We need an inline solder paste printer: the machine at the head of a surface-mount line that takes a bare board from the conveyor, lines it up with the stencil, prints it and sends it on. Our customers are small and mid-size contract assemblers who change jobs several times a day, so it must also clean the stencil by itself. I expect 150 a year, at about 18,000 euros each for parts and labour. We're a machine-building shop with no budget for press tools or injection moulds, and two fitters build each machine.

Boards run from 50 x 50 to 600 x 350 mm, 0.4 to 6 mm thick and up to 3 kg. They have 3 mm free along the two carried edges, and parts up to 15 mm tall may already hang underneath. Customers own stencil frames from 370 x 400 to 800 x 800 mm, 20 to 40 mm thick, and all of them must fit. Print at up to 200 mm/s with up to 100 N on the blade. Alignment should repeat within 12 microns, and everything except the print stroke should take under 10 seconds.

The line's conveyors run at 900 mm, give or take 40, and talk SMEMA. Leaving out screen and keyboard, stay within 1.35 m of line length and 1.7 m of depth. Keep it under 1,200 kg, because some of these shops are upstairs. There's single-phase 220 V, of which we may take 2.5 kW, and air at 4 to 6 bar. Opening anything that an operator opens in daily use must stop the motion.

**Design reasoning**

**What the table and blade must carry**

The support table takes the blade's 100 N and a 3 kg board, so 130 N. The lift also carries the table itself. I estimate 170 kg for everything that rises, which makes about 1,800 N in all. The smallest board, 50 mm, sets the largest gap in the conveyor, and the 12 microns set the alignment drives.

**Bringing board and stencil together**

1. **The board rises; the stencil stays.** Lowering the stencil would mean lowering the two side beams that carry it, 70 kg each (110 x 60 x 1,347 mm of steel), with screws on both sides in step. The table needs one screw.

2. **A servo and ball screw drive the lift.** A cylinder at 4 bar would need a bore of 76 mm for 1,800 N. It would also stop poorly at three heights: transfer, camera (27 mm up) and print (171.4 mm up). Paste also needs a slow, set separation. The 750 W servo gives 2.39 N m. Through a 2:1 belt and a 5 mm lead that is 2π x 4.78 x 0.9 / 0.005 = 5,400 N, at 125 mm/s. A ball screw runs back under load, so this motor has a brake.

3. **The lift frames are cast iron.** The screw lifts under the table's middle, so the guides take only off-centre loads. The knee carries the load from its top round to the nut's shelf, up to 1,800 N at 110 mm ahead of its back. That is 200 N m, which asks for ribs and deep flanges. At 150 a year, sand patterns pay for themselves, and there is no welding distortion to machine out. Walls are 23 mm with 1° of draft. The knee's screw seats are spot-faced to leave 18 mm, so an M6 x 25 always enters its block by 7 mm, whatever the cast wall does.

**Moving 600 mm of board by microns**

4. **One floating platform replaces stacked slides.** Two crossed slides on size 15 guides take 2 x (28 + 15) = 86 mm before any turntable. The platform floats on four ball units, and its top lies 90 mm above the stage plate with the turn included. If only a diagonal pair carries it, and the blade presses over one of them, that one sees about 450 N of its 750 N.

5. **Three steppers with ball screws as their shafts move it.** One sets Y through a cross slide and pivot. Two, 200 mm either side of the middle, set X together and turn the table by their difference. Travel is ±20 mm and ±2°. With Y at its end, the turn needs 220 x tan 2° = 8 mm more, so 28 of the pushers' 30 mm. Servos here would cost more for moves of a few millimetres. Springs hold the platform against one side of each roller, to take out play.

6. **The support plate stands on four belt-linked Tr12 x 3 screws.** Their efficiency of about 0.4 is below 0.5, so they hold the blade's force without current. Pins wait 20 mm below the board, which clears 15 mm parts. They rise until the board is level with the clamp strips: 28.1 mm for the thinnest board, of 29 available.

**Getting a 50 mm board across**

7. **Short fixed conveyors fill the ends.** The table's rails end 121 mm inside the skin, and a small board would drop there. Longer table rails would strike the cable troughs above when the table rises. Each port is 115 mm long, and the idlers' centres at the joint are 20 mm apart. The front rails are fixed and the rear ones are motor-driven from 50 to 350 mm. Belts bear on 3 mm of board edge.

**Three gantries in one depth**

8. **The print bridge runs on top of the side beams; camera and wiper share rails below.** The lower two are never needed in one place, so they park behind each other at the rear. Sharing saves a pair of rails, and the bridge above them needs no parking room of its own. The blade's reaction of 50 N a side bends a beam by 50 x 1,270³ / (48 x 210,000 x 1.98 million) = 0.005 mm.

9. **One camera looks both ways.** A splitter cube and mirror show it the foil above and the board below, each lit in turn. Two cameras would cost more, and any drift between them would go straight into the print. It travels ±304 mm between switches, which reaches the ends of a 600 mm board. At 800 mm/s the 20 mm lead turns at 2,400 rpm.

10. **The print stroke uses a 400 W servo on a 10 mm lead, at one side.** It gives 2π x 1.27 x 0.9 / 0.01 = 718 N. Even 100 N of drag, 520 mm from the screw, puts only 283 N on each of the four guide blocks.

11. **Two blades print in both directions.** Each has its own stepper and rocks ±0.57° to lie flat. Springs start at 5 N and add 23 N/mm, so 100 N takes 4.1 of 6 mm. Blades are 0.2 mm spring steel, thin enough to even out some of the long holder's bending.

12. **The wiper draws paper under the foil with suction.** Its 752 mm stroke ends 29 mm past the front edge of the board area. Solvent is applied only over a drip tray, which also roofs the drive panel.

13. **Stencil shelves slide on ball guides and lock with one lever each.** This takes every frame width without loose adapters.

**A frame that may go upstairs**

14. **The frame is welded 80 x 80 x 6 tube.** A mineral bed of 1.0 x 1.3 x 0.25 m weighs 780 kg, against about 200 kg for the tubes, and would pass the mass limit. A welded frame isn't true, so its four post caps are faced to one plane, and the lift's base plate stands on jack screws.

15. **Covers are laser-cut and folded sheet,** since there are no press tools. Hood, front door and upper rear door have safety switches. All other covers need a tool.

**Making**

- Tubes: sawn, drilled, welded and coated.
- Base, stage and support plates: laser-cut steel with ground faces.
- Side beams: bright bar, ground parallel where the rails lie.
- Platform, rails, brackets and bridge: milled 6061.
- Ball pads and roller bars: O1 tool steel, hardened and ground, because balls and rollers run on them.
- Blades and top clamp foils: laser-cut spring steel. Wiper blades: acetal.
- Bought: guides, screws, motors, cylinders, drives, computer, camera and blower.

**Cables and hoses**

Four drag chains serve print bridge, camera beam, optics and wiper. Leads to the lift hang in loops. Motor power, air and the switched outputs all pass through the stop circuit; the computer stays on.

**Assembly and service**

1. Weld the frame, face its caps and fit the feet.
2. Build the lift on its base plate. Clock and tighten the column, then ream the dowel holes through both pieces, so that their spacing needn't match beforehand. Lower it in and level it.
3. Fit the electrics, then the stage plate and alignment drives.
4. Press the pivot bearing into the bare platform on the bench, build the support table on it, and lower the two together. The pivot slips in with retaining compound, so no press force passes through the small cross slide.
5. Add pins, conveyor and ports.
6. Bolt on the side beams, complete with rails and screws, then ream and pin them.
7. Hang wiper and camera; fit stencil holder, print bridge and chains.
8. Close with pillars, doors, roof, hood, panels and screen.

Paper is changed through the upper rear door: push the roll against its sprung plunger and it leaves its chuck. A blade comes off with one knob.

**Check against the brief**

- Boards: met for size, for thickness if flat, and for 15 mm parts underneath. The board's edge runs 2 mm from the rail. Idlers with outer flanges and standing heads would reach 7.5 mm in, so parts would need 5.5 mm free there, not 3. These idlers end 5 mm from the rail, level with the belt, which leaves 5 - 2 = 3 mm. They have no outer flanges, and their studs' heads are sunk. Only the pulley's flange holds the belt on that side; whether the belt keeps its track is to be tested. The 3 kg are to be tested: at 60% of its motor's torque each table belt pulls 0.6 x 0.5 / 0.0155 = 19 N, against about 5 N of friction under its half of the board. Pins are moved by hand, and the vacuum box is unscrewed for boards that don't cover it.
- Stencil frames: met by shelves and clamps. Frames under 680 mm wide need shorter blades, board clamp strips, wiper blades and paper, and a suction chamber with its ends moved in; only the longest set is in the model yet. Changing strips and wiper blades takes 20 screws, which doesn't suit several jobs a day, so they need quick fastenings. On a 400 mm long frame set for the narrowest board, a clamp cylinder pushes 230 mm beyond the frame's end and would bend a 6 mm bar, unless its stroke ended first: at 6 bar, 188 x 230 / (20 x 6² / 6) = 360 N/mm², and stainless steel 304 yields at about 210. So the bar is 10 mm thick, which brings this to 130 N/mm²; to be tested.
- 200 mm/s and 100 N: met by the drive (10 mm x 3,000 rpm = 500 mm/s, and 718 N) and springs. Pressure in the middle of a long board may be 1.3 to 1.4 times that at its ends; this is an estimate to be tested.
- 12 microns: to be tested. They are 1.1° of turn on a 4 mm lead, less than a usual full step of 1.8°, and the steppers have no encoders. An error budget of microsteps, screws, play and camera comes first; if it exceeds 12, the alignment drives need encoders.
- Under 10 s: to be tested; I estimate 7.5 s. Lift and support table take 2 x (171.4 / 125 + 28.1 / 40) = 4.1 s; the rest needs a time chart.
- Cleaning by itself: paper, solvent and suction are drawn and cover the board area; how clean the foil gets is to be tested.
- 900 ±40 mm: met. The feet allow 40 up with full thread, and 50 down.
- SMEMA: met, with a socket for each neighbour.
- Line length: met, 1,192 of 1,350 mm over the slot guards. Depth: met, 1,507 of 1,700 mm from handle to exhaust spigot.
- Mass: met by estimate, about 1,000 of 1,200 kg; to be weighed.
- 2.5 kW: to be tested. Servos, 48 V supply, blower and computer add up to 1,950 + 1,008 + 370 + 200 = 3,528 W, so it relies on the axes taking turns. A load chart of the cycle must show which ones the controller has to keep apart.
- Air: cylinders are sized at 4 bar; to be tested there.
- Stop on opening: met in the circuit; to be proved on each machine.
- 18,000 euros: not costed; that takes a priced parts list and the two fitters' hours. Tube frame, stepper drives, shared rails and single camera serve it.

Other weak spots: the blade overlaps a 600 mm board by only 5 mm at each end, so the frame must be centred well. A 6 mm board passes 2 mm under the slot guards and 4 mm under the chain screws in the ports. The usual permitted bow of 0.75% lifts a 600 mm board by 4.5 mm, so these gaps must grow, as must the 2.5 mm under the clamp foils. The keyboard holder reaches 462 mm past the right side, in front of the neighbouring conveyor. Open questions to the buyer: do the neighbours leave that room, do their covers close the 500 x 60 mm slots to an arm, and which solvents are used, since the blower isn't rated for flammable vapour?

design.py (build123d, millimetres) builds the pieces and their assembly, and ends with product, the parts list, where each made piece names the folder of its shop programs. Part 1 of 7:

FILE: design.py
"""Inline solder paste stencil printer for boards up to 600 x 350.

X runs along the conveyor, Y from front to back, Z up. Sizes come first, then one function a piece, then the fitting, in the order of assembly.
"""

import math
from collections import defaultdict
from contextlib import contextmanager
from functools import cache, partial
from itertools import count
from typing import NamedTuple

from build123d import *


X, Y, Z = Vector(1, 0, 0), Vector(0, 1, 0), Vector(0, 0, 1)
HERE, ABOUT_TURN = Location(), Rot(0, 0, 180)
SIDES = (-1, 1)
CUT = Mode.SUBTRACT
WHITE, FRAME_GREY, NATURAL, BLACK = "#e6e7e0 paint", "#c9ccc8 paint", "aluminium", "#1b1b1d paint"
DC01, S235, ALU, STAINLESS = "steel DC01", "mild steel S235", "aluminium 6061-T6", "stainless steel 304"

CAP, BUTTON, SUNK, GRUB, CAPPED, BUMPER, STOP_PIN = "ISO4762", "ISO7380", "ISO10642", "ISO4026", "capped", "bumper", "stop pin"
PITCH = {3: 0.5, 4: 0.7, 5: 0.8, 6: 1, 8: 1.25, 10: 1.5, 12: 1.75, 16: 2, 20: 2.5}
CLEARANCE = {3: 3.4, 4: 4.5, 5: 5.5, 6: 6.6, 8: 9, 10: 11, 12: 13.5}
COUNTERBORE = {3: 6.5, 4: 8, 5: 9.5, 6: 11, 8: 14, 10: 17.5, 12: 20}
CAP_HEAD = {3: (5.5, 2.5), 4: (7, 3), 5: (8.5, 4), 6: (10, 5), 8: (13, 6), 10: (16, 8), 12: (18, 10)}  # across, key
BUMPER_D, BUMPER_H = 12, 14


def frame(origin, x=X, z=Z):
    return Location(Plane(origin, x_dir=x, z_dir=z))


def facing(point, way):
    """A place at point whose +Z looks along way."""
    way = Vector(way)
    return frame(point, Y if abs(way.X) > 0.9 else X, way)


def grid(a, b):
    return [(i * a / 2, j * b / 2) for i in SIDES for j in SIDES]


def row(number, pitch):
    return [(k - (number - 1) / 2) * pitch for k in range(number)]


def polar(radius, angle):
    return radius * math.cos(math.radians(angle)), radius * math.sin(math.radians(angle))


class Bolts(NamedTuple):
    """A pattern of like screws. It gives the holes of every piece that it passes, and the places of the screws."""

    d: int
    length: int
    seats: tuple
    kind: str

    def at(self, *places):
        return self._replace(seats=tuple(place * spot for place in places for spot in self.seats))

    def also(self, other):
        return self._replace(seats=self.seats + other.seats)


def bolts(d, length, out, points, kind=CAP):
    """Screws whose heads bear at points and look along out."""
    return Bolts(d, length, tuple(facing(point, out) for point in points), kind)


def bumpers(out, points):
    """Soft, and met from the end."""
    return bolts(4, 6, out, points, BUMPER)


def stop_pins(out, points):
    """Steel in a soft sleeve, and met from the side. The controller slows each axis to a creep before it reaches them."""
    return bolts(6, 9, out, points, STOP_PIN)


def both_sides(pattern):
    """A pattern for each side of the machine, as one."""
    return pattern(-1).also(pattern(1))


# ---------------------------------------------------------------- standard sizes
FIT_PLAY, BOND_PLAY, PRESS, K5, LEAD_IN = 0.05, 0.02, 0.01, 0.006, 0.5
CLINCH_SHANK, CLINCH_BODY = (5.4, 0.9), (7.9, 2)  # self-clinching nut M4
DOWEL = (8, 40)  # its holes are reamed through both pieces, once these are clocked in and screwed tight
BEARINGS = {608: (8, 12.5, 22, 7), 6000: (10, 15.1, 26, 8)}  # bore, race, outside, width

# ---------------------------------------------------------------- cabinet
HALF, FRONT, REAR, SKIRT_Z, ROOF_Z, TOP_Z = 575, -700, 725, 125, 1480, 1500
OPENING, PILLAR_R, GAP = 460, 25, 3  # half the width between the front pillars; their corner; the seams
SKIN, THIN = 2, 1.5
SEAM_FRONT, SEAM_REAR = -606, 634
TABLE_Y, TRANSPORT_Z, STENCIL_Z = -38, 900, 1080
TABLE = Pos(0, TABLE_Y, 0)

# Welded frame
TUBE, TUBE_WALL, TUBE_R = 80, 6, 12
POST_X, POST_FRONT_Y, POST_REAR_Y, POST_Z0, POST_Z1 = 502, -587, 683, 150, 1141
INNER_X = POST_X - TUBE / 2
BASE_RING_Z, MID_RING_Z, BEARER_Y = 190, 640, (-300, 310)
SIDE_RAIL_Y, SIDE_RAIL_LENGTH = (POST_FRONT_Y + POST_REAR_Y) / 2, POST_REAR_Y - POST_FRONT_Y - TUBE
BRACE_REACH, PLATE_T, FACED_T = 200, 20, 19  # plate as sold, and once it is faced
POST_CAP, FOOT_PLATE = (90, 80), (100, 135)
FOOT_X, FOOT_AHEAD, FOOT_D, FOOT_STUD = 400, 60, 110, 20
POST_AT = {(s, y): Pos(s * POST_X, y, (POST_Z0 + POST_Z1) / 2) * Rot(0, 0, 180 * (s < 0 and y < 0)) for s in SIDES for y in (POST_FRONT_Y, POST_REAR_Y)}
SIDE_RAIL_AT = {(s, z): Pos(s * POST_X, SIDE_RAIL_Y, z) * Rot(0, 180 * (s < 0), 0) for s in SIDES for z in (BASE_RING_Z, MID_RING_Z)}
FOOT_AT = [Pos(s * FOOT_X, y - FOOT_AHEAD, 0) for s in SIDES for y in (POST_FRONT_Y, POST_REAR_Y)]
FLOOR_PAN_AT, FLOOR_PAN_HALF, FLOOR_PAN_Y = Pos(0, 0, POST_Z0 - SKIN), INNER_X + 18, (BEARER_Y[1] - 20, POST_REAR_Y + 17)
FLOOR_PAN_SCREWS = bolts(6, 10, -Z, [(x, y, POST_Z0 - SKIN) for x in row(3, 290) for y in (BEARER_Y[1], POST_REAR_Y)], BUTTON)

# Side beams, which carry the print bridge on top and the camera and wiper below
BEAM_X, BEAM_W, BEAM_H, BEAM_Y0, BEAM_Y1 = 497, 110, 60, -627, 720
BEAM_Z0 = POST_Z1 + FACED_T
BEAM_Z1, BEAM_INNER = BEAM_Z0 + BEAM_H, BEAM_X - BEAM_W / 2
BEAM_AT = {s: Pos(s * BEAM_X, 0, BEAM_Z0) for s in SIDES}
CAP_HOLES = grid(40, 40)
BEAM_BOLTS = {s: bolts(10, 80, Z, [(s * POST_X + x, y0 + y, BEAM_Z1) for y0 in (POST_FRONT_Y, POST_REAR_Y) for x, y in CAP_HOLES]) for s in SIDES}

# Roof frame
ROOF_TUBE, ROOF_WALL, ROOF_TUBE_R, ROOF_X = 40, 4, 8, 520
ROOF_POST_Y, ROOF_RAIL_Y, ROOF_CROSS_Y, ROOF_FOOT = (-500, 580), (-620, 620), 8, (60, 90, 8)
ROOF_RAIL_Z = ROOF_Z - THIN - ROOF_TUBE / 2
ROOF_POST_Z = (BEAM_Z1 + ROOF_FOOT[2], ROOF_RAIL_Z - ROOF_TUBE / 2)
ROOF_FOOT_HOLES = [(0, -34), (0, 34)]
ROOF_FOOT_BOLTS = {s: bolts(8, 20, Z, [(s * ROOF_X + x, y0 + y, ROOF_POST_Z[0]) for y0 in ROOF_POST_Y for x, y in ROOF_FOOT_HOLES]) for s in SIDES}
ROOF_SCREWS = bolts(4, 8, Z, [(s * ROOF_X, y, ROOF_Z) for s in SIDES for y in row(4, 380)], BUTTON)

# Pillars and panels
PANEL_H, PANEL_LIP = (ROOF_Z - SKIRT_Z - GAP) / 2, 20
PANEL_Y, PANEL_W = (SEAM_FRONT + SEAM_REAR) / 2, SEAM_REAR - SEAM_FRONT - GAP
PANEL_Z = (SKIRT_Z + PANEL_H / 2, ROOF_Z - PANEL_H / 2)
SCREW_INSET, SCREW_ROWS, STRIP = 16, row(3, 297), (60, 630, 5)
PANEL_AT = {(s, z): Pos(s * HALF, PANEL_Y, z) for s in SIDES for z in PANEL_Z}
PANEL_SCREWS = {(s, z): bolts(5, 10, X * s, [(s * HALF, y, z + dz) for y in (SEAM_FRONT + SCREW_INSET, SEAM_REAR - SCREW_INSET) for dz in SCREW_ROWS], CAPPED)
    for s, z in PANEL_AT}
PILLAR_AT = {(s, y): Pos(s * HALF, y, SKIRT_Z) for s in SIDES for y in (FRONT, REAR)}
PILLAR_W, PILLAR_H, PILLAR_RETURN, PILLAR_TAB, PILLAR_TAB_Z = HALF - OPENING, ROOF_Z - SKIRT_Z, 60, 60, (420, 1020)
PILLAR_BOLTS = {s: bolts(6, 12, X * -s, [(s * OPENING, POST_FRONT_Y, z) for z in PILLAR_TAB_Z], BUTTON) for s in SIDES}
SLOT_W, SLOT_Z = 530, (838, 1040)  # in a line, the neighbouring conveyors' covers stand before the slots
GUARD_W, GUARD_Z, GUARD_T, GUARD_OFF, GUARD_NOTCH = 590, (848, 1050), 5, 14, (500, 60)
GUARD_AT = {s: frame((s * (HALF + GUARD_OFF), TABLE_Y, GUARD_Z[0]), Y * s, X * s) for s in SIDES}
GUARD_SCREWS = {s: bolts(4, 12, Z, [(x, y, GUARD_T) for x in row(2, 560) for y in (82, 190)], BUTTON).at(GUARD_AT[s]) for s in SIDES}
VENT_Y, VENT_Z, VENT_D, VENT_SLOT, VENT_PITCH, VENT_ANGLE = (290, 485), 305, 96, 6, 12, 30
# The back of the machine
REAR_SCREW_X, REAR_SCREW_Z, INLET_TOP, REAR_SEAM_Z = 14, (370, 640, 740, 1100), 327, 690
REAR_PILLAR_SCREWS = {s: bolts(5, 10, Y, [(s * (POST_X + REAR_SCREW_X), REAR, z) for z in REAR_SCREW_Z], CAPPED) for s in SIDES}
REAR_DOOR_Z = ((INLET_TOP + GAP, REAR_SEAM_Z), (REAR_SEAM_Z + GAP, ROOF_Z))
REAR_DOOR_SCREWS = bolts(5, 10, Y, [(s * (POST_X - REAR_SCREW_X), REAR, z) for s in SIDES for z in REAR_SCREW_Z if z < REAR_SEAM_Z], CAPPED)
REAR_DOOR_HALF = POST_X - GAP / 2
INLET_AT = frame((0, REAR, SKIRT_Z), -X, Y)
INLET_SCREWS = bolts(5, 10, Y, [(x, REAR, BASE_RING_Z) for x in row(4, 280)], CAPPED)

# Controls on the pillars; buttons, stop and isolator take the standard 22 mm hole
CONTROL_HOLE, LEFT_CONTROL_X, RIGHT_CONTROL_X = 22.5, -510, 516
GAUGE_Z, GAUGE_D, STOP_Z, STOP_CUP = 1339, 40, 1200, (64, 20)
BUTTON_Z, JACK_Z, JACK_HOLE, ISOLATOR = (1411, 1340, 1269), 1198, 12.5, (503, 874)
LAMP_AT, LAMP_D, LAMP_TIER, LAMP_H = Pos(520, 670, ROOF_Z), 48, 48, 325

# Front door and hood
LEAF_HALF, DOOR_Y, DOOR_TOP, DOOR_DEPTH, DOOR_OPEN = OPENING - GAP, -722, 925, 20, 104
DOOR_AT = Pos(0, DOOR_Y, SKIRT_Z)
HINGE_L, HINGE_D, HINGE_LEAF, HINGE_OFF = 120, 7, (36, 14), 1.5
DOOR_HINGE_AT = [frame((HINGE_OFF - OPENING, FRONT - 4, z), Y, -Z) for z in (222, 828)]
HINGE_SCREWS = bolts(4, 8, Y, [(26, SKIN - HINGE_OFF, z) for z in row(3, 45)], BUTTON)
CATCH_AT, DOOR_SWITCH_AT, CATCH_EAR = Pos(OPENING, FRONT, 700), Pos(OPENING, FRONT, 560), 4
CATCH_SCREWS = bolts(4, 8, -X, [(-CATCH_EAR, 25, z) for z in row(2, 36)], BUTTON)
# The upper rear door opens for the wiper's paper and the stencil's stop
REAR_HINGE_AT, REAR_DOOR_OPEN = [Pos(POST_X, REAR + HINGE_OFF, z) for z in (840, 1340)], 165
REAR_CATCH_AT, REAR_SWITCH_AT = (Pos(-INNER_X, REAR - SKIN + DOOR_Y + THIN - FRONT, z) * ABOUT_TURN for z in (1080, 1000))
BOW_HANDLE, BOW_HANDLE_AT = (100, 32, 10), Pos(-400, REAR, 1040)  # between its feet, reach, rod
BOW_HANDLE_SCREWS = bolts(5, 10, -Y, [(0, -SKIN, z) for z in row(2, BOW_HANDLE[0])], BUTTON)
HOOD_Y, HOOD_Z0, HOOD_R, HOOD_BACK, HOOD_LIP, HOOD_SIDE, HOOD_OPEN = -720, 929, 20, -40, 19, (23, 30), 75
HOOD_AT = Pos(0, HOOD_Y, TOP_Z)
HOOD_PIVOT = (-16, ROOF_Z + HINGE_OFF)
HOOD_HINGE_AT = [frame((x, *HOOD_PIVOT), Y, X) for x in row(2, 600)]
WINDOW_HALF, WINDOW_Z, WINDOW_T, WINDOW_LAP = 454, (972, 1442), 5, 35
HANDLE_HALF, HANDLE_Z, HANDLE, HANDLE_R = 455, 951, (28, 34), 2
HANDLE_SCREWS = bolts(5, 12, Y, [(x, HOOD_Y + THIN, HANDLE_Z) for x in row(4, 280)], BUTTON)
STIFFENER_Y, STIFFENER = -440, (130, 25)
STRUT_X, STRUT_FOOT, STRUT_HEAD, STRUT_BARREL, STRUT_EYE, STRUT_LUG_T = 436, (-600, 1205), (-260, 1460), 350, 10, 6
STRUT_PINS = {s: bolts(6, 10, X * -s, [(s * BEAM_INNER, *STRUT_FOOT)]) for s in SIDES}
REST_AT = {s: Pos(s * (ROOF_X - ROOF_TUBE / 2), -570, TOP_Z - HOOD_SIDE[1] - BUMPER_H) * Rot(0, 0, 180 * (s < 0)) for s in SIDES}
REST = (80, 80, 6)
REST_BUMPER = bumpers(Z, [(LEAF_HALF - THIN / 2 - ROOF_X + ROOF_TUBE / 2, 0, 0)])
HOOD_SWITCH_SCREWS = bolts(4, 16, Z, [(-68, y, 12) for y in row(2, 50)])
APRON_AT, APRON_DEPTH, APRON_DROP = Pos(0, -636, 860), 236, 60
APRON_BOLTS = both_sides(lambda s: bolts(5, 10, X * -s, [(s * (INNER_X - THIN), POST_FRONT_Y + y, 820) for y in row(2, 30)], BUTTON))
DRIP_TRAY_AT, DRIP_TRAY = Pos(0, 400, 880), (315, 35)  # between the parked wiper and the electrics: deep, rim
DRIP_TRAY_BOLTS = both_sides(lambda s: bolts(5, 10, X * -s, [(s * (INNER_X - THIN), POST_REAR_Y + y, 902) for y in row(2, 40)], BUTTON))

# Earth tabs on the frame and on every cover, one for each end of a lead: where each stands, and the way that it points
TAB_H, INSIDE, BEHIND_DOORS, FRAME_OUTER = 12, HALF - SKIN, REAR - SKIN, POST_X + TUBE / 2
RAIL_UNDERSIDE, ROOF_UNDERSIDE = MID_RING_Z - TUBE / 2, ROOF_RAIL_Z - ROOF_TUBE / 2
EARTH_TABS = {  # for the right side; the left is its mirror image
    "to front pillar": ((POST_X, POST_FRONT_Y - TUBE / 2, 480), -Y), "front pillar": ((POST_X + 20, FRONT + SKIN, 600), Y),
    "to door": ((POST_X, POST_FRONT_Y - TUBE / 2, 560), -Y), "door": ((400, DOOR_Y + THIN, 560), Y),
    "to lower panel": ((FRAME_OUTER, 290, MID_RING_Z), X), "lower panel": ((INSIDE, 200, MID_RING_Z - 100), -X),
    "to upper panel": ((FRAME_OUTER, 330, MID_RING_Z), X), "upper panel": ((INSIDE, 320, 880), -X),
    "to rear pillar": ((FRAME_OUTER, POST_REAR_Y, 440), X), "rear pillar": ((INSIDE, POST_REAR_Y + 20, 560), -X),
    "to upper door": ((380, POST_REAR_Y, MID_RING_Z + TUBE / 2), Z), "upper door": ((420, BEHIND_DOORS, 800), -Y),
    "to lower door": ((120, POST_REAR_Y, RAIL_UNDERSIDE), -Z), "lower door": ((60, BEHIND_DOORS, 380), -Y),
    "to inlet panel": ((180, POST_REAR_Y, RAIL_UNDERSIDE), -Z), "inlet panel": ((200, BEHIND_DOORS, 290), -Y),
    "to roof frame": ((FRAME_OUTER, POST_REAR_Y, 1080), X), "roof frame": ((ROOF_X, ROOF_POST_Y[1] + ROOF_TUBE / 2, 1390), Y),
    "to roof": ((440, ROOF_CROSS_Y, ROOF_UNDERSIDE), -Z), "roof": ((440, 130, ROOF_Z - THIN), -Z),
    "to hood": ((400, ROOF_CROSS_Y, ROOF_UNDERSIDE), -Z), "hood": ((400, -130, TOP_Z - THIN), -Z),
}
FRAME_BOND = bolts(6, 12, -Z, [(260, POST_REAR_Y, RAIL_UNDERSIDE - 2)])  # the frame's own earth lead is bolted

# Monitor arm and keyboard holder
ARM_PIVOT, ARM_L, ARM_W, ARM_H, ARM_ANGLE, ARM_SWING = (530, -734, 958), 180, 40, 38, -21, (-18, 12)
ARM_AT = Pos(ARM_PIVOT) * Rot(0, 0, ARM_ANGLE)
ARM_STOP_R, ARM_STOP_D, ARM_TRACK, WASHER_T, WASHER_SQUEEZE = 17, 8, 9, 2, 0.2
MOUNT_X, MOUNT_Z, MOUNT_T, MOUNT_SHELF, PIVOT_SUNK, PIVOT_THREAD = (488, 552), (932, 1012), 12, 24, 13, 10
DOUBLER_AT, DOUBLER = frame((508, FRONT + SKIN, 974), X, Y), (82, 130, 5)
MOUNT_BOLTS = bolts(5, 14, Y, [(x, FRONT + SKIN + DOUBLER[2], z) for x in (502, 538) for z in (944, 1000)])
MONITOR, MONITOR_TILT = (436, 305, 22), 11  # 19 inch wide screen
MONITOR_X = 711
MONITOR_AT = Pos(MONITOR_X, -850, 1044) * Rot(90 - MONITOR_TILT, 0, 0)
VESA, VESA_Y, VESA_DEPTH, VESA_T = 100, 150, 48, 5  # VESA 100, M4
VESA_SCREWS = bolts(4, 12, -Z, [(x, VESA_Y + y, -VESA_DEPTH - VESA_T) for x, y in grid(VESA, VESA)]).at(MONITOR_AT)
STAND_AT = Pos(MONITOR_X, -785, ARM_PIVOT[2] + ARM_H)
STAND_BOLTS = bolts(5, 30, -Z, [(ARM_L + x, 0, ARM_H - 24) for x in (-30, -8)]).at(ARM_AT)
KEYBOARD_AT, KEYBOARD_HOLDER, KEYBOARD, KEYBOARD_LEAD_HOLE = Pos(HALF, -672, 918), (462, 34, 132), (430, 22, 118), 8
KEYBOARD_PLATE_T = 5
KEYBOARD_BOLTS = bolts(5, 8, -X, [(HALF - SKIN, y, z) for y in (-663, -645) for z in (945, 1035)])

# ---------------------------------------------------------------- guides and screw drives


class Guide(NamedTuple):
    """Catalogue sizes of a profile rail and its block."""

    rail_w: float
    rail_h: float
    rail_bolt: int
    rail_hole: float
    rail_grip: float
    rail_pitch: int
    block_w: int
    block_l: int
    height: int
    holes: tuple
    block_bolt: int
    thread_depth: float
    block_grams: int
    grams_per_m: int


GUIDES = {  # MGN12, and HGR15 to HGR25
    12: Guide(12, 8, 3, 3.5, 3.5, 25, 27, 35, 13, (15, 20), 3, 3.5, 34, 650),
    15: Guide(15, 15, 4, 4.5, 9.5, 60, 34, 61, 28, (26, 26), 4, 6, 180, 1450),
    20: Guide(20, 17.5, 5, 6, 9, 60, 44, 77, 30, (36, 32), 5, 7, 300, 2210),
    25: Guide(23, 22, 6, 7, 13, 60, 48, 84, 40, (35, 35), 6, 8, 510, 3210),
}


class Rail(NamedTuple):
    """A rail along x, centred on its place, on the face z = 0."""

    size: int
    length: int
    bolt_length: int

    @property
    def name(self):
        return f"Rail {self.size} x {self.length}"

    @property
    def bolts(self):
        guide = GUIDES[self.size]
        holes = (self.length - 20) // guide.rail_pitch + 1
        return bolts(guide.rail_bolt, self.bolt_length, Z, [(x, 0, guide.rail_grip) for x in row(holes, guide.rail_pitch)])


def block_bolts(size, grip, length, kind=CAP):
    guide = GUIDES[size]
    return bolts(guide.block_bolt, length, Z, [(x, y, guide.height + grip) for x, y in grid(*guide.holes)], kind)


# Servo drives. Each lies along its own x, motor first, on the face z = 0, with its rail at y = RAIL_OFFSET.
SCREW_H, SCREW_D, RAIL_OFFSET, EFFICIENCY = 32, 16, 58, 0.9
BRACKET_L, BRACKET_W, BRACKET_FLOOR, BRACKET_WALLS = 84, 64, 10, (15, 17)
SUPPORT_PILOT, SUPPORT_FLANGE, JOURNAL_D = 36, 10, 10  # FK12 bearing unit
END_BLOCK, END_SHOULDER, END_FLOAT = (20, 64, 50), 10, 1
LUG_T, LUG_START, NUT_D, NUT_FLANGE, NUT_HOLES = 20, 35, 28, (48, 10), grid(26.9, 26.9)
SADDLE, SADDLE_BLOCKS = (170, 48, 26), row(2, 92)
SADDLE_Z = GUIDES[20].height
SADDLE_TOP = SADDLE_Z + SADDLE[2]
SERVOS = {200: (60, 90, 0.64, 1100), 400: (60, 110, 1.27, 1500), 750: (80, 175, 2.39, 3700)}  # watts: flange, length, N m, grams
SERVO_FACE = {60: (50, 14, 30, 49.5, 5), 80: (70, 19, 40, 63.6, 6)}  # flange: pilot, shaft, its length, hole square, bolt
SERVO_FLANGE_T, SERVO_RPM, SERVO_PEAK, KEY, KEY_SUNK = 8, 3000, 3, (6, 18), 3.5
BRACKET_BOLTS = bolts(6, 20, Z, [(x, y, BRACKET_FLOOR) for x in (-56, -27) for y in row(2, 48)])
SERVO_AT = frame((-BRACKET_L, 0, SCREW_H), Y, X)
SUPPORT_AT = frame((0, 0, SCREW_H), Y, X)
SUPPORT_BOLTS = bolts(4, 14, Z, [(x, y, SUPPORT_FLANGE - 4) for x, y in grid(31.1, 31.1)])
COUPLING_AT, COUPLING_HUBS, COUPLING_WAY = SERVO_AT * Pos(0, 0, 18), (6, 29), 34
COUPLING_SCREWS = bolts(3, 10, Y, [(10.5, 3, z) for z in COUPLING_HUBS])
END_BLOCK_BOLTS = bolts(6, 50, Z, [(END_BLOCK[0] / 2, y, 40) for y in row(2, 46)])
NUT_BOLTS = bolts(5, 20, -Z, [(x, y, -NUT_FLANGE[1]) for x, y in NUT_HOLES])
SADDLE_BOLTS = block_bolts(20, 19, 25).at(*(Pos(x, 0, 0) for x in SADDLE_BLOCKS))
LUG_HOLES = [(y, SADDLE_Z + SADDLE[2] / 2) for y in row(2, 14)]
LUG_BOLTS = {s: bolts(6, 30, X * s, [(s * (SADDLE[0] / 2 + LUG_T), y, z) for y, z in LUG_HOLES]) for s in SIDES}
HANGER_BOLTS = bolts(6, 30, -Z, [(x, 0, SADDLE_Z + 8) for x in SADDLE_BLOCKS])
CARRIER_BOLTS = bolts(6, 30, -Z, [(0, y, SADDLE_Z + 8) for y in row(2, 24)])
LIMIT_SWITCH, LIMIT_Y = (28, 10, 4.5), 20  # it lies flat, and senses what passes over its middle
LIMIT_SCREWS = bolts(3, 10, Z, [(x, 0, LIMIT_SWITCH[2]) for x in row(2, 18)], SUNK)


def servo_bolts(watts, length):
    *_, square, d = SERVO_FACE[SERVOS[watts][0]]
    return bolts(d, length, -Z, [(x, y, -SERVO_FLANGE_T) for x, y in grid(square, square)])


class ServoAxis(NamedTuple):
    name: str
    place: Location
    travel: int
    now: int  # how far the nut stands from the motor's end of its travel
    lead: int
    watts: int
    lug_end: int  # 1 where the saddle is between motor and lug, -1 where it lies beyond the lug
    braking: int = 0  # from each limit switch to its stop; a slow axis halts within the give of the stop's sleeve
    start: int = LUG_START  # where the lug meets its stop at the motor's end

    @property
    def length(self):
        return self.start + self.travel + LUG_START

    @property
    def lug_x(self):
        return self.start + self.now

    @property
    def span(self):
        return -self.now, self.travel - self.now

    @property
    def saddle(self):
        return self.place * Pos(self.lug_x + LUG_T / 2 - self.lug_end * (LUG_T + SADDLE[0]) / 2, RAIL_OFFSET, 0)

    @property
    def limits(self):
        return [self.place * Pos(x, LIMIT_Y, 0) for x in (self.start + self.braking, self.start + self.travel + LUG_T - self.braking)]

    @property
    def seats(self):
        ends = (self.start - BUMPER_D / 2, self.start + self.travel + LUG_T + BUMPER_D / 2)
        pins = stop_pins(Z, [(x, -24, 0) for x in ends]).at(self.place)
        return BRACKET_BOLTS.at(self.place), END_BLOCK_BOLTS.at(self.place * Pos(self.length, 0, 0)), pins, LIMIT_SCREWS.at(*self.limits)


# Stepper drives: the ball screw is the motor's shaft. Each lies along its own x, with its rail at y = -PUSH_OFFSET, or at +PUSH_OFFSET if its hand is -1.
STEPPER, STEPPER_L, STEPPER_PILOT, STEPPER_NM, STEPPER_LEAD, STEPPER_SCREW_D = 57, 56, 38.1, 1.0, 4, 12  # NEMA 23
AT_SPEED = 0.6  # the share of its holding torque that a stepper gives while it runs
STEPPER_ROTOR = (30, -38, -14)  # diameter, and its ends behind the flange
STEPPER_BOLTS = bolts(4, 12, -Z, [(x, y, -5) for x, y in grid(47.14, 47.14)])
SMALL_NUT_D, SMALL_NUT_FLANGE, SMALL_NUT_HOLES = 22, (42, 8), grid(27.7, 16)
SMALL_NUT_BOLTS = bolts(4, 16, -Z, [(x, y, -SMALL_NUT_FLANGE[1]) for x, y in SMALL_NUT_HOLES])
PUSH_OFFSET, PUSH_L, PUSH_TOP, PUSH_START, STEPPER_PLATE_T = 40, 40, 52, 50, 12
STEPPER_AT = frame((0, 0, SCREW_H), Y, X)
PUSH_NUT_AT = frame((-PUSH_L / 2, 0, SCREW_H), Y, X)
PUSH_GUIDE_AT = Pos(0, -PUSH_OFFSET, 0)
PUSH_BOLTS = block_bolts(15, 15, 20).at(PUSH_GUIDE_AT)
STEPPER_PLATE_BOLTS = bolts(5, 20, Z, [(STEPPER_PLATE_T / 2, y, 10) for y in (-54, 40)])
HOME_SENSOR, SENSOR_D, SENSOR_L, SENSOR_NUT, SENSOR_GAP = (-37, 42), 8, 40, (13, 4), 2
PUSH_STROKE, END_SENSOR_Z = 60, 12
PUSH_RAIL, WIDTH_RAIL = Rail(15, 130, 20), Rail(15, 370, 20)


def push_stops(low, high, hand=1):
    """They meet a push block whose middle is at low or high."""
    reach = (PUSH_L + BUMPER_D) / 2
    return stop_pins(Z, [(low - reach, 22 * hand, 0), (high + reach, 22 * hand, 0)])


def by_hand(x, hand):
    """Where a piece stands in a stepper drive: for the other hand it is turned about its middle at x."""
    return HERE if hand > 0 else Pos(2 * x, 0, 0) * ABOUT_TURN


BUSH_SHAFT, BUSH_D, BUSH_L, SHORT_BUSH_L, BUSH_FLANGE = 12, 21, 57, 30, (32, 6)  # LMK12L and LMK12
BUSH_BOLTS = bolts(4, 10, -Z, [(x, y, -2) for x, y in grid(22.6, 22.6)])
STANDING_BUSH_BOLTS = bolts(4, 14, Z, [(x, y, BUSH_FLANGE[1]) for x, y in grid(22.6, 22.6)])

# ---------------------------------------------------------------- lift
BASE_Z, BASE_HALF, BASE_Y = BASE_RING_Z + TUBE / 2 + FACED_T, 455, (-620, 350)
BASE_AT = Pos(0, 0, BASE_Z - FACED_T)
BASE_PLATE_BOLTS = bolts(6, 30, Z, [(x, y, BASE_Z) for x in (*row(2, 820), *row(2, 400)) for y in (POST_FRONT_Y, *BEARER_Y)])
JACK_SCREWS = bolts(8, 16, Z, [(16, 0, 16 - FACED_T)], GRUB).at(*BASE_PLATE_BOLTS.seats)  # one beside each bolt: they level the table to the stencil
LIFT_RANGE, LIFT_LEAD, LIFT_SCREW_D = (-20, 172.5), 5, 25
DRAFT, CAST_WALL, CAST_FILLET, STOCK, RELIEF, FIXTURE_HOLE = 1, 23, 8, 6, (84, 7), 7
COLUMN_AT, COLUMN_HALF, COLUMN_H, COLUMN_DEPTH, COLUMN_FOOT = TABLE * Pos(0, 150, BASE_Z), 145, 460, 200, 28
COLUMN_FIXTURE, KNEE_FIXTURE = ([(x, z) for x in row(2, 56) for z in heights] for heights in ((75, 235, 395), (75, 170, 265)))
COLUMN_BOLTS = bolts(12, 40, -Z, [(x, y, -FACED_T) for x in row(2, 220) for y in (40, 125)]).at(COLUMN_AT)
COLUMN_DOWELS = [(x, 82) for x in row(2, 220)]
RIB_X, RIB_T = 62, 24
LIFT_RAIL, LIFT_RAIL_X, LIFT_BLOCK_Z = Rail(25, 420, 25), 110, (357, 480)
LIFT_RAIL_AT = [COLUMN_AT * frame((s * LIFT_RAIL_X, 0, 245), Z, -Y) for s in SIDES]
LIFT_BLOCK_AT = [[frame((rail.position.X, rail.position.Y, z), Z, -Y) for z in LIFT_BLOCK_Z] for rail in LIFT_RAIL_AT]
LIFT_LIMITS = [
    frame((LIFT_RAIL_X - 18, COLUMN_AT.position.Y, z + end + s * GUIDES[25].block_l / 2), Z, -Y) for z, end, s in zip(LIFT_BLOCK_Z, LIFT_RANGE, SIDES)]
KNEE_Z, KNEE_HALF, KNEE_REACH, KNEE_TOP, SHELF_REACH, SHELF_T = (325, 655), 142, 260, 30, 146, 30
KNEE_AT = Pos(0, COLUMN_AT.position.Y - GUIDES[25].height, KNEE_Z[0])
KNEE_SEAT, SPOT_FACE = 18, 14  # the wall that is left under the heads, whose seats are cut out of the cast skin
KNEE_BOLTS = block_bolts(25, KNEE_SEAT, 25).at(*LIFT_BLOCK_AT[0], *LIFT_BLOCK_AT[1])
# The stop rod stands in the base plate and passes the knee's shelf, which lands on a buffer below and on two locked nuts above
STOP_ROD, STOP_ROD_HOLE, STOP_ROD_AT, BIG_NUT = (20, 355), 24, TABLE * Pos(0, 60, 0), (20, 30, 18)
BUFFER_D, BUFFER_Z = 40, (BASE_Z + 2 * BIG_NUT[2], KNEE_Z[0] + LIFT_RANGE[0])
SHELF_DRAFT = (KNEE_AT.position.Y - CAST_WALL - STOP_ROD_AT.position.Y - BIG_NUT[1] / 2) * math.tan(math.radians(DRAFT))
TOP_STOP_Z = KNEE_Z[0] + SHELF_T - SHELF_DRAFT + LIFT_RANGE[1]
LIFT_NUT_D, LIFT_NUT_FLANGE, LIFT_NUT_AT = 40, (62, 10), TABLE * Pos(0, 0, KNEE_Z[0])
LIFT_NUT_BOLTS = bolts(6, 20, -Z, [(x, y, -LIFT_NUT_FLANGE[1]) for x, y in grid(36, 36)])
LIFT_SPACER, LIFT_PILOT, LIFT_FLANGE = (120, 80, 13), 57, 22  # FK20 bearing unit
LIFT_BEARING_AT = TABLE * Pos(0, 0, BASE_Z + LIFT_SPACER[2])
LIFT_BEARING_BOLTS = bolts(6, 25, Z, [(x, y, LIFT_FLANGE - 7) for x, y in grid(49.5, 49.5)])
LIFT_SPACER_BOLTS = bolts(8, 30, -Z, [(x, y, -LIFT_SPACER[2] - FACED_T) for x, y in grid(94, 54)])
LIFT_PULLEYS, LIFT_SHAFTS, LIFT_BELT, LIFT_CENTRES, LIFT_BELT_Z = (76.4, 38.2), (18, 19), (15, 3), 230, 193  # HTD 5M, 48 and 24 teeth
PULLEY_HUB, KEY_Z = (6, 9), 3  # the hub's wall and height; the key's end above the belt's lower edge
LIFT_PULLEY_AT = [TABLE * Pos(0, 0, LIFT_BELT_Z), TABLE * Pos(LIFT_CENTRES, 0, LIFT_BELT_Z) * ABOUT_TURN]
LIFT_MOTOR_AT = TABLE * Pos(LIFT_CENTRES, 0, BASE_Z - FACED_T) * Rot(180, 0, 0)
MOTOR_PLATE, MOTOR_WINDOW, MOTOR_SLIDE = (140, 150, 10), 96, (-20, 4)  # slid in by 20, the belt goes over both flanges
MOTOR_PLATE_HOLES = grid(70, 124)
MOTOR_PLATE_BOLTS = bolts(8, 25, Z, [(x, y, MOTOR_PLATE[2]) for x, y in MOTOR_PLATE_HOLES]).at(LIFT_MOTOR_AT)
BELT_GUARD, BELT_GUARD_BRIM = (400, 170, 50), 24  # long, wide, deep
BELT_GUARD_AT = TABLE * Pos(LIFT_CENTRES / 2, 0, BASE_Z - FACED_T)
BELT_GUARD_SCREWS = bolts(6, 12, -Z, [(x, y, -SKIN) for x, y in grid(BELT_GUARD[0] - 80, BELT_GUARD[1] + BELT_GUARD_BRIM + 2)], BUTTON)

# ---------------------------------------------------------------- alignment stage
TABLE_SHIFT, TABLE_TURN, PAIR_Y = 20, 2, 200
STAGE_AT, STAGE, STAGE_T, STAGE_NOTCH = TABLE * Pos(0, 0, KNEE_Z[1]), (820, 600), 15, (150, 120)
STAGE_Z = KNEE_Z[1] + STAGE_T
STAGE_BOLTS = bolts(8, 30, Z, [(x, y, STAGE_T) for x in row(2, 240) for y in (-125, -20, 70)], SUNK).at(STAGE_AT)
STAGE_DOWELS = [(-120, -95), (120, 25)]
PUSH_MIDDLE, PUSH_SCREW = PUSH_START + PUSH_STROKE / 2, 120
X_DRIVE_AT = [TABLE * turn * Pos(210, PUSH_OFFSET - PAIR_Y, STAGE_Z) for turn in (HERE, ABOUT_TURN)]
CROSS_OFFSET, CROSS_RAIL = 60, Rail(12, 100, 8)
Y_DRIVE_AT = TABLE * frame((-CROSS_OFFSET, -PUSH_MIDDLE, STAGE_Z), Y)
CROSS_AT = Pos(0, -CROSS_OFFSET, PUSH_TOP) * Rot(0, 0, -90)
CROSS_STOPS = stop_pins(Z, [(s * (TABLE_SHIFT + (GUIDES[12].block_l + BUMPER_D) / 2), 13, 0) for s in SIDES]).at(CROSS_AT)
PIVOT_FLANGE, PIVOT_SHOULDER, PIVOT_GAP, PIVOT_Z = (36, 3), 3.5, 0.5, STAGE_Z + PUSH_TOP + GUIDES[12].height
PIVOT_SCREWS = bolts(3, 6, Z, [(x, y, PIVOT_FLANGE[1]) for x, y in grid(*GUIDES[12].holes)], SUNK)
PLATFORM_AT, PLATFORM, PLATFORM_T = TABLE * Pos(0, 0, 740), (850, 620), 20
PLATFORM_Z = PLATFORM_AT.position.Z + PLATFORM_T
PIVOT_BEARING_Z, PIVOT_WAY = PIVOT_Z + PIVOT_FLANGE[1] + PIVOT_SHOULDER + PIVOT_GAP, 30  # the way in the support plate shows the pivot's end, and lets a puller reach it
PAD, PAD_T, BALL_UNITS = 84, 6, grid(730, 530)
BALL_UNIT_H, BALL_D = PLATFORM_AT.position.Z - PAD_T - STAGE_Z, 19
PAD_SCREWS = bolts(4, 16, -Z, [(x, y, -PAD_T) for x, y in ((-36, 36), (36, -36))], SUNK)
PAD_AT = [PLATFORM_AT * Pos(x, y, 0) * Rot(0, 0, 90 * (x * y > 0)) for x, y in BALL_UNITS]
ROLLER_D, ROLLER_BAR, ROLLER_PLAY = 19, (16, 90, 16), {1: 0.01, -1: 0.2}  # the springs hold the bar on the +x side against its roller; the other is a keeper
ROLLER_LEAD_IN = (2, 60)  # wide, degrees
ROLLER_BAR_AT = [
    PLATFORM_AT * Pos(drive.position.X + math.copysign(PUSH_MIDDLE, drive.position.X) + s * ((ROLLER_D + ROLLER_BAR[0]) / 2 + play),
        math.copysign(PAIR_Y, -drive.position.X), 0)
    for drive in X_DRIVE_AT for s, play in ROLLER_PLAY.items()]
ROLLER_BAR_BOLTS = bolts(5, 25, -Z, [(0, y, -ROLLER_BAR[2]) for y in row(2, 60)], SUNK)
SPRING_Z, SPRING_Y, SPRING_X, SPRING_POST = 712, 30, (190, 350), (6, 5, 50, 36)  # post: across, thread, standing, hanging
SPRING_EYE, SPRING_OVER = (5.5, 2, 6, 2.6), 8  # eye: reach, thick, high, hole; the post's end beyond it
PRELOAD_SPRING = (16, 1.8, SPRING_X[1] - SPRING_X[0] - SPRING_POST[0])  # outside, wire, fitted
SPRING_AT = [TABLE * Pos(x, y, SPRING_Z) for x, y in ((SPRING_X[0], SPRING_Y), (-SPRING_X[1], -SPRING_Y))]  # both pull the platform toward -x
STANDING_POSTS = bolts(SPRING_POST[1], 8, Z, [(0, 0, STAGE_Z - SPRING_Z)]).at(*SPRING_AT)
HANGING_POSTS = bolts(SPRING_POST[1], 8, -Z, [(SPRING_X[1] - SPRING_X[0], 0, PLATFORM_AT.position.Z - SPRING_Z)]).at(*SPRING_AT)

# Support table. It rises to suit the board's thickness, and sinks until the rear rail can pass over its tooling.
THICKNESS_RANGE = (-27, 29)
SUPPORT_Z, SUPPORT, SUPPORT_T = PLATFORM_Z + SHORT_BUSH_L - THICKNESS_RANGE[0], (620, 360), 10
SUPPORT_PLATE_AT = TABLE * Pos(0, 0, SUPPORT_Z)
TABLE_SHAFTS, TABLE_SHAFT = grid(500, 170), SHORT_BUSH_L + PLATFORM_T + THICKNESS_RANGE[1] - THICKNESS_RANGE[0]
TABLE_BUSH_AT, STOP_WASHER_T = [TABLE * Pos(x, y, PLATFORM_Z) for x, y in TABLE_SHAFTS], 1.6
SHAFT_TOP_SCREWS = bolts(6, 20, Z, [(x, y, SUPPORT_T) for x, y in TABLE_SHAFTS], SUNK).at(SUPPORT_PLATE_AT)
# It stands on four lead screws Tr12 x 3, which lock themselves; one is the stepper's shaft, and a belt turns the others with it.
# Each pulley is set on its screw with the table level.
JACKS, JACK_D, JACK_LEAD, JACK_EFFICIENCY, JACK_TOP, JACK_SEAT = grid(410, 200), 12, 3, 0.4, 112, 4  # heights from the platform's underside
*IDLE_JACKS, DRIVEN_JACK = JACKS
JACK_NUT, JACK_NUT_HOLES = (40, 8, 18), grid(22, 22)  # flange across and thick, pilot
JACK_NUT_SCREWS = bolts(4, 16, Z, [(x, y, SUPPORT_T) for x, y in JACK_NUT_HOLES], SUNK).at(*(SUPPORT_PLATE_AT * Pos(x, y, 0) for x, y in JACKS))
JACK_PULLEY, JACK_BELT, JACK_BELT_Z, JACK_HUB = 38.2, (9, 1.5), PLATFORM_Z + 3, (5, 7)  # HTD 3M, 40 teeth
TENSIONER, TENSIONER_D, TENSIONER_SLOT = (60, -100), 24, 28
THICKNESS_MOTOR_AT = PLATFORM_AT * Pos(*DRIVEN_JACK, 0)
THICKNESS_SENSOR, THICKNESS_SENSOR_Z = (-170, -60), PLATFORM_Z + SHORT_BUSH_L - SENSOR_GAP
UNDER_BOARD, PIN_BASE, PIN_TIP, MAGNET = 20, (20, 14), 5, (12, 3)
PIN_H = TRANSPORT_Z - UNDER_BOARD - SUPPORT_Z - SUPPORT_T
PIN_SPOTS = [(x, y) for x in (-170, -120, 120, 170) for y in (-145, -110, -35, 45)]
VACUUM_BOX, VACUUM_BOX_WALL, VACUUM_BOX_FLOOR, VACUUM_PORT, BARB_THREAD = (170, 130), 8, 8, (-20, 18), 10
VACUUM_POSTS, VACUUM_POST_D = [(x, y) for x in row(3, 38.5) for y in row(2, 38)], 10
VACUUM_BOX_AT = SUPPORT_PLATE_AT * Pos(0, -50, SUPPORT_T)
VACUUM_BOX_BOLTS = bolts(5, 16, Z, [(x, 0, VACUUM_BOX_FLOOR) for x in row(2, 100)])

# ---------------------------------------------------------------- conveyor
# A rail's own y points away from the board, from its inner face; its z = 0 is the top of the belt.
BOARD_RANGE, BOARD_NOW, EDGE = (50, 350), 250, 2
CONVEYOR_HALF, CONVEYOR_T, CONVEYOR_H, CONVEYOR_TOP, LEDGE = 454, 12, 42, 0.3, (5, 6)
NOSE, NOSE_REACH = (7, 16), 24  # the end idler from the rail's end, and the depth of the rail there; it passes over a port's rail once the table is up
BELT_W, BELT_T, PULLEY_D, IDLER_D, IDLER_STUD = 4.6, 1, 30, 12, (4, 8)
IDLER_Z, PULLEY, BACK_IDLERS = -BELT_T - IDLER_D / 2, (350, -32), row(2, 48)
BELT_WHEELS = [  # x, z and diameter; the two idlers beside the pulley run on the belt's back
    (*PULLEY, PULLEY_D), (PULLEY[0] + BACK_IDLERS[1], IDLER_Z - IDLER_D - BELT_T, -IDLER_D), (CONVEYOR_HALF - NOSE[0], IDLER_Z, IDLER_D),
    (NOSE[0] - CONVEYOR_HALF, IDLER_Z, IDLER_D), (PULLEY[0] + BACK_IDLERS[0], IDLER_Z - IDLER_D - BELT_T, -IDLER_D)]
FRONT_RAIL_AT = TABLE * Pos(0, -BOARD_RANGE[1] / 2 - EDGE, TRANSPORT_Z) * ABOUT_TURN
REAR_RAIL_AT = TABLE * Pos(0, BOARD_NOW - BOARD_RANGE[1] / 2 + EDGE, TRANSPORT_Z)
BELT_MOTOR, BELT_MOTOR_NM = (42, 48), 0.5  # NEMA 17
BELT_MOTOR_BOLTS = bolts(3, 12, Z, [(x, y, -4) for x, y in grid(31, 31)])
RAIL_RIB = (650, 32, 12)  # along the rail's back, against the clamps' push
RAIL_RIB_BOLTS = bolts(5, 40, Y, [(x, CONVEYOR_T + RAIL_RIB[1], RAIL_RIB[2] / 2 - CONVEYOR_H) for x in row(6, 120)])
GUIDE_T, CLAMP_Z, CLAMP_T, CLAMP_HALF, CLAMP_W, FOIL = 4, 0.5, 8, 310, 45, (12, 0.1)
CLAMP_STROKE = {"front": EDGE, "rear": 5}  # the front strip closes to its stroke adjuster and is the datum; the rear, at half the pressure, meets the board
CLAMP_FORCE = {"front": (90, 130), "rear": (45, 65)}  # two pistons of 12, at 4 and 6 bar in the line
AIR_SLIDE_AT = [Pos(x, CONVEYOR_T, CLAMP_Z) for x in row(2, 220)]
AIR_SLIDE_BOLTS = bolts(4, 40, Y, [(x, 32, -19) for x in row(2, 38)])
CLAMP_SCREWS = bolts(4, 12, Z, [(x, 16, CLAMP_T) for x in row(2, 16)], SUNK)
STAND_X, STAND_W, STAND_T, STAND_FOOT, STAND_GUIDE_Y = 400, 40, 15, (52, 11), 44
STAND_Z = PLATFORM_Z + PUSH_TOP - TRANSPORT_Z
RAIL_STAND_AT = [Pos(s * STAND_X, 0, 0) for s in SIDES]
RAIL_STAND_BOLTS = bolts(5, 25, Y, [(x, CONVEYOR_T + STAND_T, -24) for x in row(2, 20)])
STAND_FOOT_BOLTS = bolts(4, 40, Z, [(x, STAND_GUIDE_Y + y, STAND_Z + STAND_FOOT[1]) for x, y in grid(*GUIDES[15].holes)])
RISER_BOLTS = bolts(6, 50, Z, [(0, STAND_GUIDE_Y + y, STAND_Z - 12) for y in row(2, 20)])
WIDTH_SPAN = (BOARD_RANGE[0] - BOARD_NOW, BOARD_RANGE[1] - BOARD_NOW)
WIDTH_NOW, WIDTH_END = PUSH_START - WIDTH_SPAN[0], 390
WIDTH_SCREW, WIDTH_SENSOR = WIDTH_END + END_BLOCK[0] + 2, WIDTH_NOW + WIDTH_SPAN[1] + PUSH_L / 2 + SENSOR_GAP


class WidthDrive(NamedTuple):
    """A stepper drive along Y under one stand of a rear rail, with the riser of the front rail before it."""

    rail_x: float
    hand: int

    @property
    def place(self):
        return frame((self.rail_x - self.hand * PUSH_OFFSET, REAR_RAIL_AT.position.Y + STAND_GUIDE_Y - WIDTH_NOW, PLATFORM_Z), Y)

    @property
    def stands(self):
        return [Pos(self.rail_x, 0, 0) * rail for rail in (FRONT_RAIL_AT, REAR_RAIL_AT)]

    @property
    def seats(self):
        own = (WIDTH_RAIL.bolts.at(Pos(15 + WIDTH_RAIL.length / 2, -self.hand * PUSH_OFFSET, 0)), STEPPER_PLATE_BOLTS.at(by_hand(STEPPER_PLATE_T / 2, self.hand)),
            END_BLOCK_BOLTS.at(Pos(WIDTH_END, 0, 0)), push_stops(*(WIDTH_NOW + end for end in WIDTH_SPAN), self.hand))
        return *(pattern.at(self.place) for pattern in own), RISER_BOLTS.at(self.stands[0])


TABLE_WIDTH_DRIVES = [WidthDrive(s * STAND_X, s) for s in SIDES]

# Ports: a short fixed conveyor on each side, between the table's rails and the skin
PORT_GAP, PORT_H, PORT_BODY, PORT_STAND_X, PORT_PULLEY = 6, 68, 106, 482, (0, -46)
PORT_L = HALF - CONVEYOR_HALF - PORT_GAP
PORT_X = HALF - PORT_L / 2
PORT_WHEELS = [(*PORT_PULLEY, PULLEY_D), *((s * (PORT_L / 2 - NOSE[0]), IDLER_Z, IDLER_D) for s in (1, -1))]
PORT_DRIVES = {s: WidthDrive(s * PORT_STAND_X, -s) for s in SIDES}
PORT_RAIL_AT = {s: [Pos(s * PORT_X, 0, 0) * rail for rail in (FRONT_RAIL_AT, REAR_RAIL_AT)] for s in SIDES}
PORT_STAND_BOLTS = bolts(5, 25, Y, [(x, CONVEYOR_T + STAND_T, -24) for x in row(2, 76)])
PORT_PLATE = (106, 530, 12)  # the left one is the right one, turned over
PORT_PLATE_AT = {s: TABLE * Pos(s * (INNER_X + PORT_PLATE[0] / 2), 20, PLATFORM_Z - PORT_PLATE[2] / 2) * Rot(0, 180 * (s < 0), 0) for s in SIDES}
EDGE_GUIDE_AT = [Pos(s * (CONVEYOR_HALF - PORT_L / 2), 0, CONVEYOR_TOP) for s in SIDES]
EDGE_GUIDE_SCREWS = bolts(3, 10, Z, [(x, CONVEYOR_T / 2, GUIDE_T) for x in row(2, 70)], SUNK)
BOARD_SENSOR, SENSOR_SPACER, BOARD_SENSOR_HOLES = (26, 16, 10), 8, row(2, 18)  # on its spacers it looks up past belt and ledge
PORT_SENSOR_AT = {s: Pos(-s * 38, -SENSOR_SPACER, -52) for s in SIDES}


def board_sensor_screws(length):
    return bolts(3, length, -Y, [(x, -BOARD_SENSOR[2], 0) for x in BOARD_SENSOR_HOLES])


# Bent legs on the middle side rails carry the ports and the chains' troughs. A leg's origin is on the rail's outer face.
LEG_T, LEG_W, LEG_BELOW, LEG_REACH, PORT_LEG_H = 6, 50, 24, 58, PLATFORM_Z - PORT_PLATE[2] - MID_RING_Z
LEG_BOLTS = bolts(8, 16, X, [(LEG_T, y, 0) for y in row(2, 26)])
PORT_LEG_AT, TROUGH_LEG_AT = (
    {s: [Pos(s * FRAME_OUTER, TABLE_Y + y, MID_RING_Z) * Rot(0, 0, 90 - 90 * s) for y in row(2, apart)] for s in SIDES} for apart in (400, 840))
PORT_PLATE_BOLTS = bolts(6, 16, -Z, [(x, 0, PORT_LEG_H - LEG_T) for x in (-46, -22)])
BOARD, BOARD_AT, BOARD_OUT = (400, BOARD_NOW - 0.2, 1.6), TABLE * Pos(0, (BOARD_NOW - BOARD_RANGE[1]) / 2, TRANSPORT_Z), 820
PRINT_HEIGHT = STENCIL_Z - TRANSPORT_Z - CLAMP_Z - CLAMP_T - FOIL[1]
BELT_TURN = round(math.degrees(2 * BOARD_OUT / (PULLEY_D + BELT_T)))  # of the pulleys, while a board runs out

# ---------------------------------------------------------------- camera and wiper gantries
GANTRY_RAIL, CAMERA_RAIL, PRINT_RAIL = Rail(20, 1186, 16), Rail(20, 800, 20), Rail(20, 620, 16)
SCREW_X = 520
RAIL_X = SCREW_X - RAIL_OFFSET
GANTRY_RAIL_AT = {s: frame((s * RAIL_X, 48, BEAM_Z0), Y, -Z) for s in SIDES}
PRINT_RAIL_AT = {s: frame((s * RAIL_X, TABLE_Y, BEAM_Z1), Y) for s in SIDES}
GANTRY_Z, GANTRY_BEAM, HANGER_T, HANGER_OFFSET = 960, (2 * RAIL_X + 16, 110, 15), 16, 45
CAMERA_BEAM_AT, WIPER_BEAM_AT, GANTRY_TRAVEL = Pos(0, 346, GANTRY_Z), Pos(0, 510, GANTRY_Z), 765
# The camera brakes from full speed between a limit switch and its stop. It parks just clear of its rear switch, and that stop is set back.
CAMERA_Y_BRAKING, CAMERA_X_BRAKING, OFF_LIMIT, STOP_SET_BACK = 8, 6, 1, 5
CAMERA_Y = ServoAxis("camera y", frame((SCREW_X, 445, BEAM_Z0), -Y, -Z), GANTRY_TRAVEL + STOP_SET_BACK, CAMERA_Y_BRAKING + OFF_LIMIT, 20, 400, -1,
    CAMERA_Y_BRAKING, LUG_START - STOP_SET_BACK)
CAMERA_X = ServoAxis("camera x", CAMERA_BEAM_AT * frame((260, 23, 0), -X), 620, 310, 20, 200, 1, CAMERA_X_BRAKING)
WIPER_TRAVEL = ServoAxis("wiper travel", frame((-SCREW_X, -350, BEAM_Z0), Y, -Z), GANTRY_TRAVEL, GANTRY_TRAVEL, 20, 200, -1)
PRINT_STROKE = ServoAxis("print stroke", frame((-SCREW_X, TABLE_Y + 170, BEAM_Z1), -Y), 440, 220, 10, 400, 1)
WIPE = CAMERA_Y.span[1] - CAMERA_Y_BRAKING - OFF_LIMIT  # the wiper follows the camera as far as this goes
AXIS_SPEED = {"camera y": 800, "camera x": 800, "wiper travel": 150, "print stroke": 200}
HANGER_H = BEAM_Z0 - SADDLE_TOP - GANTRY_Z
HANGER_FOOT_BOLTS = bolts(6, 20, -Z, [(0, y, -8) for y in row(2, 80)])
HANGER_AT = [Pos(s * RAIL_X, 0, 0) for s in SIDES]
CAMERA_RAIL_AT = Pos(0, CAMERA_X.saddle.position.Y, GANTRY_Z)

# The cube turns the stencil's light toward the lens at once, and the board's by way of the mirror behind it. The ring lights are lit in turn.
OPTICS, OPTICS_ARM, OPTICS_Y, OPTICS_NOSE, OPTICS_HEAD = (44, 30), 20, -57, 23, (-90, 44)
PRISM, MIRROR_T, GLASS_INDEX, SIGHT_D, LENS, LENS_FRONT = 20, 3, 1.5, 16, (22, 72), -40
OPTICS_AT = CAMERA_RAIL_AT * Pos(0, 0, SADDLE_TOP - OPTICS[1])
PRISM_Z = OPTICS_AT.position.Z + OPTICS[1] / 2
# The lift brings the board to the same focus as the foil; its light crosses the cube once more
VISION_HEIGHT = round(2 * PRISM_Z - STENCIL_Z - TRANSPORT_Z - CLAMP_Z - CLAMP_T + PRISM / GLASS_INDEX, 1)
RING_LIGHT = (42, 18, 8)
RING_LIGHT_AT = [Pos(0, OPTICS_Y, OPTICS[1]), Pos(0, OPTICS_Y, 0) * Rot(0, 180, 0)]
RING_LIGHT_SCREWS = bolts(3, 8, Z, [(0, y, 4) for y in row(2, 32)])
LENS_AT = frame((LENS_FRONT, OPTICS_Y, OPTICS[1] / 2), Y, -X)
LENS_SCREWS = bolts(5, 12, -Y, [(x, OPTICS_Y - OPTICS_NOSE, OPTICS[1] / 2) for x in (-80, -52)], GRUB)
STOPPER_AT, STOPPER_STROKE, STOPPER_Z = Pos(0, OPTICS_Y - OPTICS_NOSE, OPTICS[1] / 2) * Rot(0, 0, -90), 50, (-40, 46)
STOPPER_BOLTS = bolts(4, 25, X, [(19, y, 0) for y in row(2, 18)])
STOPPER_SENSOR_AT = [Pos(x, OPTICS_Y - OPTICS_NOSE, BOARD_SENSOR[1] / 2) for x in row(2, 58)]  # they look down, one for each way that a board runs

# The wiper's own origin is the top of its beam. Its rolls and bars are given as (y, z).
WIPER_LIFT, WIPER_PRESS, WIPER_CYLINDER_X, WIPER_CYLINDER_H = 12, 0.5, 170, 62  # the foil gives by WIPER_PRESS
CHANNEL, CHANNEL_SLOT, WIPER_BLADE, PAPER_W, PAPER_T = (720, 30, 30), (600, 17, 21), (620, 4), 620, 0.3
CHANNEL_TOP, WIPER_TOP = WIPER_CYLINDER_H + CHANNEL[2], STENCIL_Z + WIPER_PRESS - WIPER_LIFT - PAPER_T - GANTRY_Z
CHEEK_X, CHEEK_T, CHEEK_HALF, CHEEK_Z = 336, 12, 72, (18, 100)
ROLL_Y, ROLL_Z, FULL_ROLL, SUPPLY_D, CORE_D, BAR_Y, BAR_Z, BAR_D = 53, 43, 64, 50, 20, 50, 90, 12
TAKE_UP_D = round(math.sqrt(FULL_ROLL**2 + CORE_D**2 - SUPPLY_D**2))  # the paper is part used; each place has room for a full roll
BAR_WALL, BAR_THREAD, JET_X = 2.5, 8, row(20, 30)
ROLL_FLANGE, CHUCK_PLUG, DRIVE_PIN, PLUNGER_D, PLUNGER_TRAVEL = (30, 3), 9, (4, 26), 10, 11
CHUCK_REACH = CHEEK_X - PAPER_W / 2
PLUNGER_SPRING = (16, 1.2, CHUCK_REACH - ROLL_FLANGE[1])  # outside, wire, fitted
PLUNGER_SCREW = bolts(6, 12, Z, [(0, 0, CHUCK_REACH + CHEEK_T + STOP_WASHER_T)])
WIPER_CYLINDER_AT = [Pos(s * WIPER_CYLINDER_X, 0, 0) for s in SIDES]
WIPER_CYLINDER_BOLTS = bolts(5, 16, -Z, [(x, 0, -8) for x in row(2, 24)])
SLOT_FLOOR = CHANNEL_TOP - CHANNEL_SLOT[2]
CHANNEL_BOLTS = bolts(5, 16, Z, [(x, 0, SLOT_FLOOR) for x in row(2, 20)]).at(*WIPER_CYLINDER_AT)
# The blower draws through a port in the slot's floor, the manifold under it, and a pipe that leaves through the left hanger
SUCTION_X, SUCTION_PORT, MANIFOLD_X, MANIFOLD_W, PIPE, PIPE_Z, PIPE_X = -257, (50, 17), (-312, -218), 38, (32, 1.5), 24, (-500, -284)
MANIFOLD_BOLTS = bolts(5, 16, Z, [(SUCTION_X + x, 0, SLOT_FLOOR) for x in row(2, 64)])
HOSE_D, ELBOW_R, ELBOW_SOCKET, ELBOW_SPIGOT, GLUE_PLAY = 38, 26, 16, 30, 0.1
ELBOW_AT = Pos(PIPE_X[0] - ELBOW_R, 0, PIPE_Z)
CHAMBER_END, CHAMBER_END_AT = 16, [Pos(s * (CHANNEL_SLOT[0] / 2 + 9), 0, CHANNEL_TOP) for s in SIDES]
CHAMBER_END_SCREWS = bolts(4, 16, Z, [(0, y, 10) for y in row(2, 16)])
CHEEK_BOLTS = bolts(6, 35, Z, [(s * (CHEEK_X + CHEEK_T / 2), 0, WIPER_CYLINDER_H + 23) for s in SIDES])
WIPER_BLADE_SCREWS = {s: bolts(4, 10, Y * s, [(x, s * (CHANNEL[1] / 2 + WIPER_BLADE[1]), CHANNEL_TOP - 8) for x in row(6, 110)], BUTTON) for s in SIDES}
